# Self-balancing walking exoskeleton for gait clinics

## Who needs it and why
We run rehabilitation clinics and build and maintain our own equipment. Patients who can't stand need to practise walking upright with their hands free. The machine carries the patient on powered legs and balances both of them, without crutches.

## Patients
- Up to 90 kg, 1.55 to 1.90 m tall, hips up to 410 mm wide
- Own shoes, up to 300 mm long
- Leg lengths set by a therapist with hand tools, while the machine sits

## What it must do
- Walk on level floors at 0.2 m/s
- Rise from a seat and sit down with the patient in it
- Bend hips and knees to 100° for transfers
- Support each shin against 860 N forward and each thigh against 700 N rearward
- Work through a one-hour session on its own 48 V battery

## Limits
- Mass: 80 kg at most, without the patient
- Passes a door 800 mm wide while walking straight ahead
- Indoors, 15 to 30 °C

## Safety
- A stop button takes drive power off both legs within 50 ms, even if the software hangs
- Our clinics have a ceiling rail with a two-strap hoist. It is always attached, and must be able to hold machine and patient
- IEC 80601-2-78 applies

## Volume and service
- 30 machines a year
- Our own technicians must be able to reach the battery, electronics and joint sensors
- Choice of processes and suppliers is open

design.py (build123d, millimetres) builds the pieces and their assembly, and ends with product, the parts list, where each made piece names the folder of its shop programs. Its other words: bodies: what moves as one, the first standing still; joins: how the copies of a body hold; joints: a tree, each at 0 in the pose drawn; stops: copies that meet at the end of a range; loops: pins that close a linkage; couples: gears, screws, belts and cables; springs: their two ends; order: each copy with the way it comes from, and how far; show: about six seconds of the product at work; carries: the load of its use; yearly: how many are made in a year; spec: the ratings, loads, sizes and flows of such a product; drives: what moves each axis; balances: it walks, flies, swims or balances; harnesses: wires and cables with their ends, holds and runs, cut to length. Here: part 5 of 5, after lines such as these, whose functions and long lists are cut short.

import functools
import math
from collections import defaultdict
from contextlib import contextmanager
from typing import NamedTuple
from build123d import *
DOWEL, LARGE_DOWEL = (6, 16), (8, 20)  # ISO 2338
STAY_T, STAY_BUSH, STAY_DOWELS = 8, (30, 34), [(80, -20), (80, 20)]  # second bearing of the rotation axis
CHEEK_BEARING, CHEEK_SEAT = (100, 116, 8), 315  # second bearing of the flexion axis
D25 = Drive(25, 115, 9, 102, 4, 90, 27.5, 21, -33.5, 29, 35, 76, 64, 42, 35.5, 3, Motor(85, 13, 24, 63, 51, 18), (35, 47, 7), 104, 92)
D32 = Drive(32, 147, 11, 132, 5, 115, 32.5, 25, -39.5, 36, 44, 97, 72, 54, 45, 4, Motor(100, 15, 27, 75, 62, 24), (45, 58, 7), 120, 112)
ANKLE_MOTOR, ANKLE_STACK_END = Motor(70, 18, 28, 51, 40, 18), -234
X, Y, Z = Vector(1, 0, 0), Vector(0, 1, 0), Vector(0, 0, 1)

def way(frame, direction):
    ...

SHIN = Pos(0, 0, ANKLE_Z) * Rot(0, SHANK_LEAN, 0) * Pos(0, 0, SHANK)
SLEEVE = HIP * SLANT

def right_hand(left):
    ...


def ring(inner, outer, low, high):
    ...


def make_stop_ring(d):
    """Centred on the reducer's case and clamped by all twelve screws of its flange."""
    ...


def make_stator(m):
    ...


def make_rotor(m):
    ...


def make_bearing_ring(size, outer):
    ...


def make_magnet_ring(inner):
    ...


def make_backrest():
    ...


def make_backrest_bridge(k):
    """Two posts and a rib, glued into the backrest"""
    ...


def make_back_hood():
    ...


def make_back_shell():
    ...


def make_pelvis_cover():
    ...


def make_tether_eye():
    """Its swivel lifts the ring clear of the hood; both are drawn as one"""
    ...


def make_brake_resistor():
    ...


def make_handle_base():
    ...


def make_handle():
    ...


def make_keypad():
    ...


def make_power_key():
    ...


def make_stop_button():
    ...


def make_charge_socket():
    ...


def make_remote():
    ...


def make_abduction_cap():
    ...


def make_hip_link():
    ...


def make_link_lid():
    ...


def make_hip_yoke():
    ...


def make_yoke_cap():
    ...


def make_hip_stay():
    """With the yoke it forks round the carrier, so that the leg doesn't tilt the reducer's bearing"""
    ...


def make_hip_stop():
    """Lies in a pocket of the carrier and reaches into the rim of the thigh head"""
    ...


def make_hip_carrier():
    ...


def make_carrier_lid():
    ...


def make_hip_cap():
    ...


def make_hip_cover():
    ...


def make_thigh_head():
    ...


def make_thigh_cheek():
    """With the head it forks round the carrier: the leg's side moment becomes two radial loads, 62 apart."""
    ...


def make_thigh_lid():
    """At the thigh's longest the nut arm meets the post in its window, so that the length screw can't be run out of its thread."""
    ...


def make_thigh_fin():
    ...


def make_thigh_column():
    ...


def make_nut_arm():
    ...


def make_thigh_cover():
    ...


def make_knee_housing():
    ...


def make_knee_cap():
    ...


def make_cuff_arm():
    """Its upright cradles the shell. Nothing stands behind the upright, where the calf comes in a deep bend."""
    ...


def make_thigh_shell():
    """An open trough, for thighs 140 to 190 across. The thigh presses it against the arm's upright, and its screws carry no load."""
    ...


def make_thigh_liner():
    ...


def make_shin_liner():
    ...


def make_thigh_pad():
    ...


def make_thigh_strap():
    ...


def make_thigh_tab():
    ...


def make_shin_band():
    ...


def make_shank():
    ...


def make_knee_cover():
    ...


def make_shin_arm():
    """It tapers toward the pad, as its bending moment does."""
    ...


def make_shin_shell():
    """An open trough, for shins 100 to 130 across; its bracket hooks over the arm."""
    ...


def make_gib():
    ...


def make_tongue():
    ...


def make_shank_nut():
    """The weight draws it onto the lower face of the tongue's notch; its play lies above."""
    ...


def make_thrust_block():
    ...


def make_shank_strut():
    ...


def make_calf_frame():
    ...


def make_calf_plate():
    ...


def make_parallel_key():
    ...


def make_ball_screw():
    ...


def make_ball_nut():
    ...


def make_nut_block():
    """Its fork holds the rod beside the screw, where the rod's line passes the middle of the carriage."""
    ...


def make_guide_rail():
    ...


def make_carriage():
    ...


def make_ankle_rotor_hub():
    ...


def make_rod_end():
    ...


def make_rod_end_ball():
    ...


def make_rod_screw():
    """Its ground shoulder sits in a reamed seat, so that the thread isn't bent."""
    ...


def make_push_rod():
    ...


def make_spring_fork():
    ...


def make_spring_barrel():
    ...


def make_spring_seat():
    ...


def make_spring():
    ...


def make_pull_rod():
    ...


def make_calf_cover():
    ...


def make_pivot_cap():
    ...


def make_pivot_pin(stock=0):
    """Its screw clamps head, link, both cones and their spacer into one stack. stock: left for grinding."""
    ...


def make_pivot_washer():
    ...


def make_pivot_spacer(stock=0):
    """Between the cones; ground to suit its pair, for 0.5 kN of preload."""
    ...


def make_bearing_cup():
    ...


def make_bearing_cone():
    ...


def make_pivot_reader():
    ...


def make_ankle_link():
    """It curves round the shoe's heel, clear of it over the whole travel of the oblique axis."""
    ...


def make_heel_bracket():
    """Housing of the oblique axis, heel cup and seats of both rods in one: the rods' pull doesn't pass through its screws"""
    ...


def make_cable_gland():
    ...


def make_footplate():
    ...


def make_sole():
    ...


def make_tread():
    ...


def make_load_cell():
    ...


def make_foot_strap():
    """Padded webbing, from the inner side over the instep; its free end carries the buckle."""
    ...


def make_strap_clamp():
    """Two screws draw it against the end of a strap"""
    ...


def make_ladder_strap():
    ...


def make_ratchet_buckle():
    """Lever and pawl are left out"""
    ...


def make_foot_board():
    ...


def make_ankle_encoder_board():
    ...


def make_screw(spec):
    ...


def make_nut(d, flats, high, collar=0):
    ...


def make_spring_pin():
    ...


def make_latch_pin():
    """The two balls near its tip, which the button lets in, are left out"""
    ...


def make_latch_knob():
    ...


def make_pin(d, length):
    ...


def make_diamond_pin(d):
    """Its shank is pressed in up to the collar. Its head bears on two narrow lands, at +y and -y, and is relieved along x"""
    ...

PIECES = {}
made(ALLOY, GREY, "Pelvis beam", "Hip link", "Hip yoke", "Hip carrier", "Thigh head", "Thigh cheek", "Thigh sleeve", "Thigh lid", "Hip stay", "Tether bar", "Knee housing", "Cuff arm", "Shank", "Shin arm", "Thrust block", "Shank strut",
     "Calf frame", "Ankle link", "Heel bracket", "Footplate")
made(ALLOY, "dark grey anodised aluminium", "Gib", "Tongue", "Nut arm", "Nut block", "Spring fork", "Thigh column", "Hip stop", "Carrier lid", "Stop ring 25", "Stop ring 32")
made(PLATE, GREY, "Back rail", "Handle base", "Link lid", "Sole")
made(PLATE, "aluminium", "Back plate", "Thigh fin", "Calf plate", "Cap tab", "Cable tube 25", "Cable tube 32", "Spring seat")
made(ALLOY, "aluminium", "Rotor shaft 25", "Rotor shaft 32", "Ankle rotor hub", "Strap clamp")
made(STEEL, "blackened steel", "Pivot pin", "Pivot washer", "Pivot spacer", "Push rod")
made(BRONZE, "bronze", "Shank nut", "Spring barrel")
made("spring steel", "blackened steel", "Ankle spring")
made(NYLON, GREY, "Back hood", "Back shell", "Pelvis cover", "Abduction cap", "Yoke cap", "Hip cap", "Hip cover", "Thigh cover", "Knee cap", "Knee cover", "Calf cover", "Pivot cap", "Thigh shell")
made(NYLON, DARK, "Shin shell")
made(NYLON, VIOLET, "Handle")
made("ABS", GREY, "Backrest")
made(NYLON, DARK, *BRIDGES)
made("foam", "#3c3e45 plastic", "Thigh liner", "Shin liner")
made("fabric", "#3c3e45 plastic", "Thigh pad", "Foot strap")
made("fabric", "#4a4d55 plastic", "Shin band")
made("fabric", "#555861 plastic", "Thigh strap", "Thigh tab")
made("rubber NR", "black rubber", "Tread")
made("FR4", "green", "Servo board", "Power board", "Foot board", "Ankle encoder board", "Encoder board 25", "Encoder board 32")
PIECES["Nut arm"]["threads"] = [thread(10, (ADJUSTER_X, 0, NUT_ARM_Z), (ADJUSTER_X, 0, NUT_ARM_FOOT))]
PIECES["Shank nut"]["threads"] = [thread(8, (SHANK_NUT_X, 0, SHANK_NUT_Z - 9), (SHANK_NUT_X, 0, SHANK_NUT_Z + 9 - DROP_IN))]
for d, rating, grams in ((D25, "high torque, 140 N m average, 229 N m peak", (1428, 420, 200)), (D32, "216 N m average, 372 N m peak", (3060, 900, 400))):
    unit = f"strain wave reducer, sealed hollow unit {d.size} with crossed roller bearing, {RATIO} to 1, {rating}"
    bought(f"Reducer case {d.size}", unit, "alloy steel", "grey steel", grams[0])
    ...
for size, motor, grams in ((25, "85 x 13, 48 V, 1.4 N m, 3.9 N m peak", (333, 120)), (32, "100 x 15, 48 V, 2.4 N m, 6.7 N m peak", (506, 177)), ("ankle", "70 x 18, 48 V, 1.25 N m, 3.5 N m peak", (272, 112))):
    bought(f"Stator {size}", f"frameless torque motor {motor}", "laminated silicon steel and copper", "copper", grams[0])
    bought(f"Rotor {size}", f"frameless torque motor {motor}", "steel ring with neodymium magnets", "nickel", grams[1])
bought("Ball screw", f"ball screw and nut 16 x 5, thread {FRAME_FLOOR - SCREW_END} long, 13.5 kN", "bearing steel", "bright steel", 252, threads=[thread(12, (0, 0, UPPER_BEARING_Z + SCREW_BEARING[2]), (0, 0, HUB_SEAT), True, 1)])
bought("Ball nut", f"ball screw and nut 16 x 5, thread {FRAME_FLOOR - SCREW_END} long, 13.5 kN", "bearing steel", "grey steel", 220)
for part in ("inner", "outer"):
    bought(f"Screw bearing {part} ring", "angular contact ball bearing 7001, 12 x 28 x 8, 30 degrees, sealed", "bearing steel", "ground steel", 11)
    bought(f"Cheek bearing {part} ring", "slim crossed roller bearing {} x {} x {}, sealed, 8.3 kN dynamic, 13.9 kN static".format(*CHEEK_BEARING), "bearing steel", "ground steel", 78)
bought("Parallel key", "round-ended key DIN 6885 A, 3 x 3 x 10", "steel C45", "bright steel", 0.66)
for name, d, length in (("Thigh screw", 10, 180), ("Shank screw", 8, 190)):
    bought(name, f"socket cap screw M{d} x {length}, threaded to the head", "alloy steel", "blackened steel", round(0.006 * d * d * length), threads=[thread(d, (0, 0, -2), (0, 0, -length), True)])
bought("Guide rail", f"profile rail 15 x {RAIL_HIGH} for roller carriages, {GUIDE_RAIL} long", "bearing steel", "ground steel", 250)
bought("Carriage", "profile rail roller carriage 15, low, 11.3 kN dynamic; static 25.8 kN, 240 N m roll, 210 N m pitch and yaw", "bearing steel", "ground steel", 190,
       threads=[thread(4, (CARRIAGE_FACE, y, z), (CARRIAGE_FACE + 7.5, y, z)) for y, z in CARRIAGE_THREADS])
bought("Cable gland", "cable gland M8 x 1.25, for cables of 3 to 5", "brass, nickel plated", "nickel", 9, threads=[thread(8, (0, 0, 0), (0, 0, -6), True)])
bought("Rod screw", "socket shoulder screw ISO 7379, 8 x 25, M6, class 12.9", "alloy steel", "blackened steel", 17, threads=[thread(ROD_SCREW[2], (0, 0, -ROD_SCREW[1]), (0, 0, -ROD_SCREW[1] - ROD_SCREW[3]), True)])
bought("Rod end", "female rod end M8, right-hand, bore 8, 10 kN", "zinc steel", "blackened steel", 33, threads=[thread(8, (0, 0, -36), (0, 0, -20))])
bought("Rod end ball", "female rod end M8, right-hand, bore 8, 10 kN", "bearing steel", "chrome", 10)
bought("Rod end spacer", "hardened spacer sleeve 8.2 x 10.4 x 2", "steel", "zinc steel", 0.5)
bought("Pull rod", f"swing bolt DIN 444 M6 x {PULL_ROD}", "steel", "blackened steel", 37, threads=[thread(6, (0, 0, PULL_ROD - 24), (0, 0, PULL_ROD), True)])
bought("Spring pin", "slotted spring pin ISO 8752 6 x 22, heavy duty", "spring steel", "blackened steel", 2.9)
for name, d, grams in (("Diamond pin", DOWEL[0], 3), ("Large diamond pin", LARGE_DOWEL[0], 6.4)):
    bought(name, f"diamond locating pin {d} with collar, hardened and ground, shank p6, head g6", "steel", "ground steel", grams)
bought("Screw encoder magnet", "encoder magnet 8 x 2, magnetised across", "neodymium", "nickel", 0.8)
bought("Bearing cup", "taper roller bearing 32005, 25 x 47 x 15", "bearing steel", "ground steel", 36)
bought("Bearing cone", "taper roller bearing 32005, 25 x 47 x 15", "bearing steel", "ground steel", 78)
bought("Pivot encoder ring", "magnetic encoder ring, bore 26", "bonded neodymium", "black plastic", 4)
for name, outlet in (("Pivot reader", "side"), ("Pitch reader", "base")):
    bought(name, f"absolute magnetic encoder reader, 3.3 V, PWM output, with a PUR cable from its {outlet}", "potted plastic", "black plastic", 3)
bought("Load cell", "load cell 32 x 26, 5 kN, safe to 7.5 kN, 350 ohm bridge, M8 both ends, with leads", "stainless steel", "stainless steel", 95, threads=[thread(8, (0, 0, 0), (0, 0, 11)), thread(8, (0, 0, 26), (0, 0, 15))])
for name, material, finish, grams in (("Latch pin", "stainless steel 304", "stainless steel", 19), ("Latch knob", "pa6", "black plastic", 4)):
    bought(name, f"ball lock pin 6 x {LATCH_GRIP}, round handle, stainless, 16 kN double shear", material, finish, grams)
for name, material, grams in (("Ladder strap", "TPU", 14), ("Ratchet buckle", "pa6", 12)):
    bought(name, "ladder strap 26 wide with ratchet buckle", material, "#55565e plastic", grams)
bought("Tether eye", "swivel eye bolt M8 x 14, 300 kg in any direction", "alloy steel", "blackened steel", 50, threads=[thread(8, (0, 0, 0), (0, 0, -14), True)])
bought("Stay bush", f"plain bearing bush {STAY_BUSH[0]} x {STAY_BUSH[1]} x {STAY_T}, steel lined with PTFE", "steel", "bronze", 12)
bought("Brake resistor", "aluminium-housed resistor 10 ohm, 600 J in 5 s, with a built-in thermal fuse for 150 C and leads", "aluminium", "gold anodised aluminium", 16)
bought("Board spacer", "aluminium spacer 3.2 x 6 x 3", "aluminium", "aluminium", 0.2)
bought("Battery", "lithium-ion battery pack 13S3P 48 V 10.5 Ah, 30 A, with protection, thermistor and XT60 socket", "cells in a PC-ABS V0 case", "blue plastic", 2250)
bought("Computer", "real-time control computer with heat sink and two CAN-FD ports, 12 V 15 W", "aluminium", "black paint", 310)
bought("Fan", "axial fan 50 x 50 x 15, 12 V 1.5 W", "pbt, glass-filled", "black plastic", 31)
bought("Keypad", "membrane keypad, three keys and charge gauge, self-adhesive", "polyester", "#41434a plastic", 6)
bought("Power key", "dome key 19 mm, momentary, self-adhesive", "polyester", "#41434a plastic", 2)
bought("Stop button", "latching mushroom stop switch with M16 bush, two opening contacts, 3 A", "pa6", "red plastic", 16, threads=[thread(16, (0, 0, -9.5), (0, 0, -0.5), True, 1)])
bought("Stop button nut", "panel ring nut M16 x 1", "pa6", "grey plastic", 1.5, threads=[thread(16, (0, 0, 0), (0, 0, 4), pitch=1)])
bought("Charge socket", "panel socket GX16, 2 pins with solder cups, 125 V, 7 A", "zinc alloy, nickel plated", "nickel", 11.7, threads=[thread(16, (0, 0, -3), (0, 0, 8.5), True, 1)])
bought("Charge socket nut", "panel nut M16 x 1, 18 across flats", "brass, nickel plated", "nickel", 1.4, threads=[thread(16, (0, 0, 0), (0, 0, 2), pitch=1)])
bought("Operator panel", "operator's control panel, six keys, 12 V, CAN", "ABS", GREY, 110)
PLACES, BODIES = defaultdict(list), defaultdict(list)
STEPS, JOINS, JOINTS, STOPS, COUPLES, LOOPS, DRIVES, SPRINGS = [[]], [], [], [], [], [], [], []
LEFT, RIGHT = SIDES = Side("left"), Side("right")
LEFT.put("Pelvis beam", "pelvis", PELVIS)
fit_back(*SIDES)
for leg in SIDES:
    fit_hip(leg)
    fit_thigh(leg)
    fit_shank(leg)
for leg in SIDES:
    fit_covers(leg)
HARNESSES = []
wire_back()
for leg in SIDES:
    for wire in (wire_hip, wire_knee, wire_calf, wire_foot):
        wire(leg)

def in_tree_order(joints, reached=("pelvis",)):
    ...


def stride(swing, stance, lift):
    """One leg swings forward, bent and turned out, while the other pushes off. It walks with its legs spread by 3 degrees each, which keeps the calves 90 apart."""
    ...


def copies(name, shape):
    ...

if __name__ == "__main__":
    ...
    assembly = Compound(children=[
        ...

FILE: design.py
        *copies("Nut arm", make_nut_arm()),  # Nut arm
        *copies("Screw ISO4762 M8x25", make_screw("ISO4762 M8x25")),  # Screw ISO4762 M8x25
        *copies("Thigh lid", make_thigh_lid()),  # Thigh lid
        *copies("Thigh fin", make_thigh_fin()),  # Thigh fin
        *copies("Screw ISO10642 M4x14", make_screw("ISO10642 M4x14")),  # Screw ISO10642 M4x14
        *copies("Screw ISO10642 M4x12", make_screw("ISO10642 M4x12")),  # Screw ISO10642 M4x12
        *copies("Lock nut M10", make_nut(10, 16, 8.4, 11.4)),  # Lock nut M10
        *copies("Thigh screw", make_screw("ISO4762 M10x180")),  # Thigh screw
        *copies("Left shank", make_shank()),  # Left shank
        *copies("Left shin arm", make_shin_arm()),  # Left shin arm
        *copies("Hinge pin", make_pin(6, 50)),  # Hinge pin
        *copies("Latch pin", make_latch_pin()),  # Latch pin
        *copies("Latch knob", make_latch_knob()),  # Latch knob
        *copies("Gib", make_gib()),  # Gib
        *copies("Calf frame", make_calf_frame()),  # Calf frame
        *copies("Guide rail", make_guide_rail()),  # Guide rail
        *copies("Screw ISO4762 M3x10", make_screw("ISO4762 M3x10")),  # Screw ISO4762 M3x10
        *copies("Screw bearing outer ring", ring(21.4, 28, 0, 8)),  # Screw bearing outer ring
        *copies("Screw bearing inner ring", ring(12, 21.2, 0, 8)),  # Screw bearing inner ring
        *copies("Carriage", make_carriage()),  # Carriage
        *copies("Ball screw", make_ball_screw()),  # Ball screw
        *copies("Ball nut", make_ball_nut()),  # Ball nut
        *copies("Screw ISO7380 M5x16", make_screw("ISO7380 M5x16")),  # Screw ISO7380 M5x16
        *copies("Bearing nut", make_nut(12, 18, 6)),  # Bearing nut
        *copies("Parallel key", make_parallel_key()),  # Parallel key
        *copies("Stator ankle", make_stator(ANKLE_MOTOR)),  # Stator ankle
        *copies("Ankle rotor hub", make_ankle_rotor_hub()),  # Ankle rotor hub
        *copies("Rotor ankle", make_rotor(ANKLE_MOTOR)),  # Rotor ankle
        *copies("Screw encoder magnet", make_pin(8, 2)),  # Screw encoder magnet
        *copies("Rod end spacer", ring(8.2, 10.4, 0, 2)),  # Rod end spacer
        *copies("Push rod", make_push_rod()),  # Push rod
        *copies("Jam nut", make_nut(8, 13, 4)),  # Jam nut
        *copies("Rod end", make_rod_end()),  # Rod end
        *copies("Rod end ball", make_rod_end_ball()),  # Rod end ball
        *copies("Ankle encoder board", make_ankle_encoder_board()),  # Ankle encoder board
        *copies("Left shank strut", make_shank_strut()),  # Left shank strut
        *copies("Bearing cup", make_bearing_cup()),  # Bearing cup
        *copies("Bearing cone", make_bearing_cone()),  # Bearing cone
        *copies("Pivot reader", make_pivot_reader()),  # Pivot reader
        *copies("Tongue", make_tongue()),  # Tongue
        *copies("Shank nut", make_shank_nut()),  # Shank nut
        *copies("Screw ISO4762 M4x20", make_screw("ISO4762 M4x20")),  # Screw ISO4762 M4x20
        *copies("Screw ISO10642 M6x25", make_screw("ISO10642 M6x25")),  # Screw ISO10642 M6x25
        *copies("Left ankle link", make_ankle_link()),  # Left ankle link
        *copies("Pivot pin", make_pivot_pin()),  # Pivot pin
        *copies("Pivot washer", make_pivot_washer()),  # Pivot washer
        *copies("Screw ISO10642 M8x20", make_screw("ISO10642 M8x20")),  # Screw ISO10642 M8x20
        *copies("Pivot encoder ring", make_magnet_ring(26)),  # Pivot encoder ring
        *copies("Pivot cap", make_pivot_cap()),  # Pivot cap
        *copies("Spring fork", make_spring_fork()),  # Spring fork
        *copies("Spring barrel", make_spring_barrel()),  # Spring barrel
        *copies("Pull rod", make_pull_rod()),  # Pull rod
        *copies("Spring seat", make_spring_seat()),  # Spring seat
        *copies("Ankle spring", make_spring()),  # Ankle spring
        *copies("Lock nut M6", make_nut(6, 10, 5.2, 7)),  # Lock nut M6
        *copies("Screw ISO10642 M4x20", make_screw("ISO10642 M4x20")),  # Screw ISO10642 M4x20
        *copies("Spring pin", make_spring_pin()),  # Spring pin
        *copies("Calf plate", make_calf_plate()),  # Calf plate
        *copies("Screw ISO10642 M4x10", make_screw("ISO10642 M4x10")),  # Screw ISO10642 M4x10
        *copies("Heel bracket", make_heel_bracket()),  # Heel bracket
        *copies("Footplate", make_footplate()),  # Footplate
        *copies("Foot strap", make_foot_strap()),  # Foot strap
        *copies("Ladder strap", make_ladder_strap()),  # Ladder strap
        *copies("Screw ISO4762 M6x20", make_screw("ISO4762 M6x20")),  # Screw ISO4762 M6x20
        *copies("Sole", make_sole()),  # Sole
        *copies("Load cell", make_load_cell()),  # Load cell
        *copies("Screw ISO10642 M8x16", make_screw("ISO10642 M8x16")),  # Screw ISO10642 M8x16
        *copies("Foot board", make_foot_board()),  # Foot board
        *copies("Tread", make_tread()),  # Tread
        *copies("Thrust block", make_thrust_block()),  # Thrust block
        *copies("Shank screw", make_screw("ISO4762 M8x190")),  # Shank screw
        *copies("Lock nut M8", make_nut(8, 13, 6.8, 9.2)),  # Lock nut M8
        *copies("Right hip link", right_hand(make_hip_link())),  # Right hip link
        *copies("Right hip yoke", right_hand(make_hip_yoke())),  # Right hip yoke
        *copies("Right hip carrier", right_hand(make_hip_carrier())),  # Right hip carrier
        *copies("Right thigh head", right_hand(make_thigh_head())),  # Right thigh head
        *copies("Right knee housing", right_hand(make_knee_housing())),  # Right knee housing
        *copies("Right shank", right_hand(make_shank())),  # Right shank
        *copies("Right shin arm", right_hand(make_shin_arm())),  # Right shin arm
        *copies("Right shank strut", right_hand(make_shank_strut())),  # Right shank strut
        *copies("Right ankle link", right_hand(make_ankle_link())),  # Right ankle link
        *copies("Left abduction cap", make_abduction_cap()),  # Left abduction cap
        *copies("Link lid", make_link_lid()),  # Link lid
        *copies("Left yoke cap", make_yoke_cap()),  # Left yoke cap
        *copies("Carrier lid", make_carrier_lid()),  # Carrier lid
        *copies("Left hip cap", make_hip_cap()),  # Left hip cap
        *copies("Screw ISO10642 M3x8", make_screw("ISO10642 M3x8")),  # Screw ISO10642 M3x8
        *copies("Left hip cover", make_hip_cover()),  # Left hip cover
        *copies("Left thigh cover", make_thigh_cover()),  # Left thigh cover
        *copies("Screw ISO10642 M3x10", make_screw("ISO10642 M3x10")),  # Screw ISO10642 M3x10
        *copies("Knee cap", make_knee_cap()),  # Knee cap
        *copies("Left knee cover", make_knee_cover()),  # Left knee cover
        *copies("Left calf cover", make_calf_cover()),  # Left calf cover
        *copies("Left cuff arm", make_cuff_arm()),  # Left cuff arm
        *copies("Thigh shell", make_thigh_shell()),  # Thigh shell
        *copies("Thigh pad", make_thigh_pad()),  # Thigh pad
        *copies("Thigh strap", make_thigh_strap()),  # Thigh strap
        *copies("Thigh tab", make_thigh_tab()),  # Thigh tab
        *copies("Shin shell", make_shin_shell()),  # Shin shell
        *copies("Shin band", make_shin_band()),  # Shin band
        *copies("Right abduction cap", right_hand(make_abduction_cap())),  # Right abduction cap
        *copies("Right yoke cap", right_hand(make_yoke_cap())),  # Right yoke cap
        *copies("Right hip cap", right_hand(make_hip_cap())),  # Right hip cap
        *copies("Right hip cover", right_hand(make_hip_cover())),  # Right hip cover
        *copies("Right thigh cover", right_hand(make_thigh_cover())),  # Right thigh cover
        *copies("Right knee cover", right_hand(make_knee_cover())),  # Right knee cover
        *copies("Right calf cover", right_hand(make_calf_cover())),  # Right calf cover
        *copies("Right cuff arm", right_hand(make_cuff_arm())),  # Right cuff arm
        *copies("Back shell", make_back_shell()),  # Back shell
        *copies("Keypad", make_keypad()),  # Keypad
        *copies("Power key", make_power_key()),  # Power key
        *copies("Stop button", make_stop_button()),  # Stop button
        *copies("Stop button nut", ring(16, 20, 0, 4)),  # Stop button nut
        *copies("Charge socket", make_charge_socket()),  # Charge socket
        *copies("Charge socket nut", make_nut(16, 18, 2)),  # Charge socket nut
        *copies("Operator panel", make_remote()),  # Operator panel
        *copies("Screw TAPPING 2.9x9.5", make_screw("TAPPING 2.9x9.5")),  # Screw TAPPING 2.9x9.5
        *copies("Back hood", make_back_hood()),  # Back hood
        *copies("Pelvis cover", make_pelvis_cover()),  # Pelvis cover
        *copies("Backrest", make_backrest()),  # Backrest
        *copies("Lower backrest bridge", make_backrest_bridge(0)),  # Lower backrest bridge
        *copies("Middle backrest bridge", make_backrest_bridge(1)),  # Middle backrest bridge
        *copies("Upper backrest bridge", make_backrest_bridge(2)),  # Upper backrest bridge
        *copies("Screw TAPPING 4.8x16", make_screw("TAPPING 4.8x16")),  # Screw TAPPING 4.8x16
        *copies("Left handle base", make_handle_base()),  # Left handle base
        *copies("Left handle", make_handle()),  # Left handle
        *copies("Screw TAPPING 5.5x25", make_screw("TAPPING 5.5x25")),  # Screw TAPPING 5.5x25
        *copies("Screw ISO4762 M6x25", make_screw("ISO4762 M6x25")),  # Screw ISO4762 M6x25
        *copies("Right handle base", right_hand(make_handle_base())),  # Right handle base
        *copies("Right handle", right_hand(make_handle())),  # Right handle
        *copies("Large dowel", make_pin(*LARGE_DOWEL)),  # Large dowel
        *copies("Large diamond pin", make_diamond_pin(LARGE_DOWEL[0])),  # Large diamond pin
        *copies("Hip stop", make_hip_stop()),  # Hip stop
        *copies("Hip stay", make_hip_stay()),  # Hip stay
        *copies("Stay bush", ring(*STAY_BUSH, 0, STAY_T)),  # Stay bush
        *copies("Pivot spacer", make_pivot_spacer()),  # Pivot spacer
        *copies("Rod screw", make_rod_screw()),  # Rod screw
        *copies("Strap clamp", make_strap_clamp()),  # Strap clamp
        *copies("Ratchet buckle", make_ratchet_buckle()),  # Ratchet buckle
        *copies("Thigh liner", make_thigh_liner()),  # Thigh liner
        *copies("Shin liner", make_shin_liner()),  # Shin liner
        *copies("Tether eye", make_tether_eye()),  # Tether eye
        *copies("Brake resistor", make_brake_resistor()),  # Brake resistor
        *copies("Screw ISO10642 M10x25", make_screw("ISO10642 M10x25")),  # Screw ISO10642 M10x25
        *copies("Screw ISO7380 M8x12", make_screw("ISO7380 M8x12")),  # Screw ISO7380 M8x12
        *copies("Left thigh cheek", make_thigh_cheek()),  # Left thigh cheek
        *copies("Right thigh cheek", right_hand(make_thigh_cheek())),  # Right thigh cheek
        *copies("Cheek bearing outer ring", make_bearing_ring(CHEEK_BEARING, outer=True)),  # Cheek bearing outer ring
        *copies("Cheek bearing inner ring", make_bearing_ring(CHEEK_BEARING, outer=False)),  # Cheek bearing inner ring
        *copies("Stop ring 25", make_stop_ring(D25)),  # Stop ring 25
        *copies("Stop ring 32", make_stop_ring(D32)),  # Stop ring 32
        *copies("Screw ISO4762 M5x25", make_screw("ISO4762 M5x25")),  # Screw ISO4762 M5x25
        *copies("Left nut block", make_nut_block()),  # Left nut block
        *copies("Right nut block", right_hand(make_nut_block())),  # Right nut block
        *copies("Rod pin", make_pin(8, 26)),  # Rod pin
        *copies("Cable gland", make_cable_gland()),  # Cable gland
        *copies("Pitch reader", make_pivot_reader()),  # Pitch reader
        *copies("Left thigh column", make_thigh_column()),  # Left thigh column
        *copies("Right thigh column", right_hand(make_thigh_column())),  # Right thigh column
    ])

product = {
    "name": "Self-balancing walking exoskeleton",
    "yearly": 30,
    "pieces": PIECES,
    "bodies": dict(BODIES),
    "joins": JOINS,
    "joints": in_tree_order(JOINTS),
    "stops": STOPS,
    "couples": COUPLES,
    "loops": LOOPS,
    "springs": SPRINGS,
    "drives": DRIVES,
    "balances": True,
    "harnesses": HARNESSES,
    "order": STEPS[0],
    "show": [stride("right", "left", True), stride("right", "left", False), stride("left", "right", True), stride("left", "right", False), {"move": dict.fromkeys(stride("left", "right", True)["move"], 0), "seconds": 1.2}],
    "carries": [{"on": ["Footplate-1", "Footplate-2"], "newtons": 900}],  # a patient of 90 kg
    "spec": {"grams": 80000, "volts": 48, "loads": [{"on": "Shin shell-1", "newtons": 860, "way": LEFT.vector(way(SHIN, X))}, {"on": "Thigh shell-1", "newtons": 700, "way": LEFT.vector(way(SLEEVE, -X))}]},
}
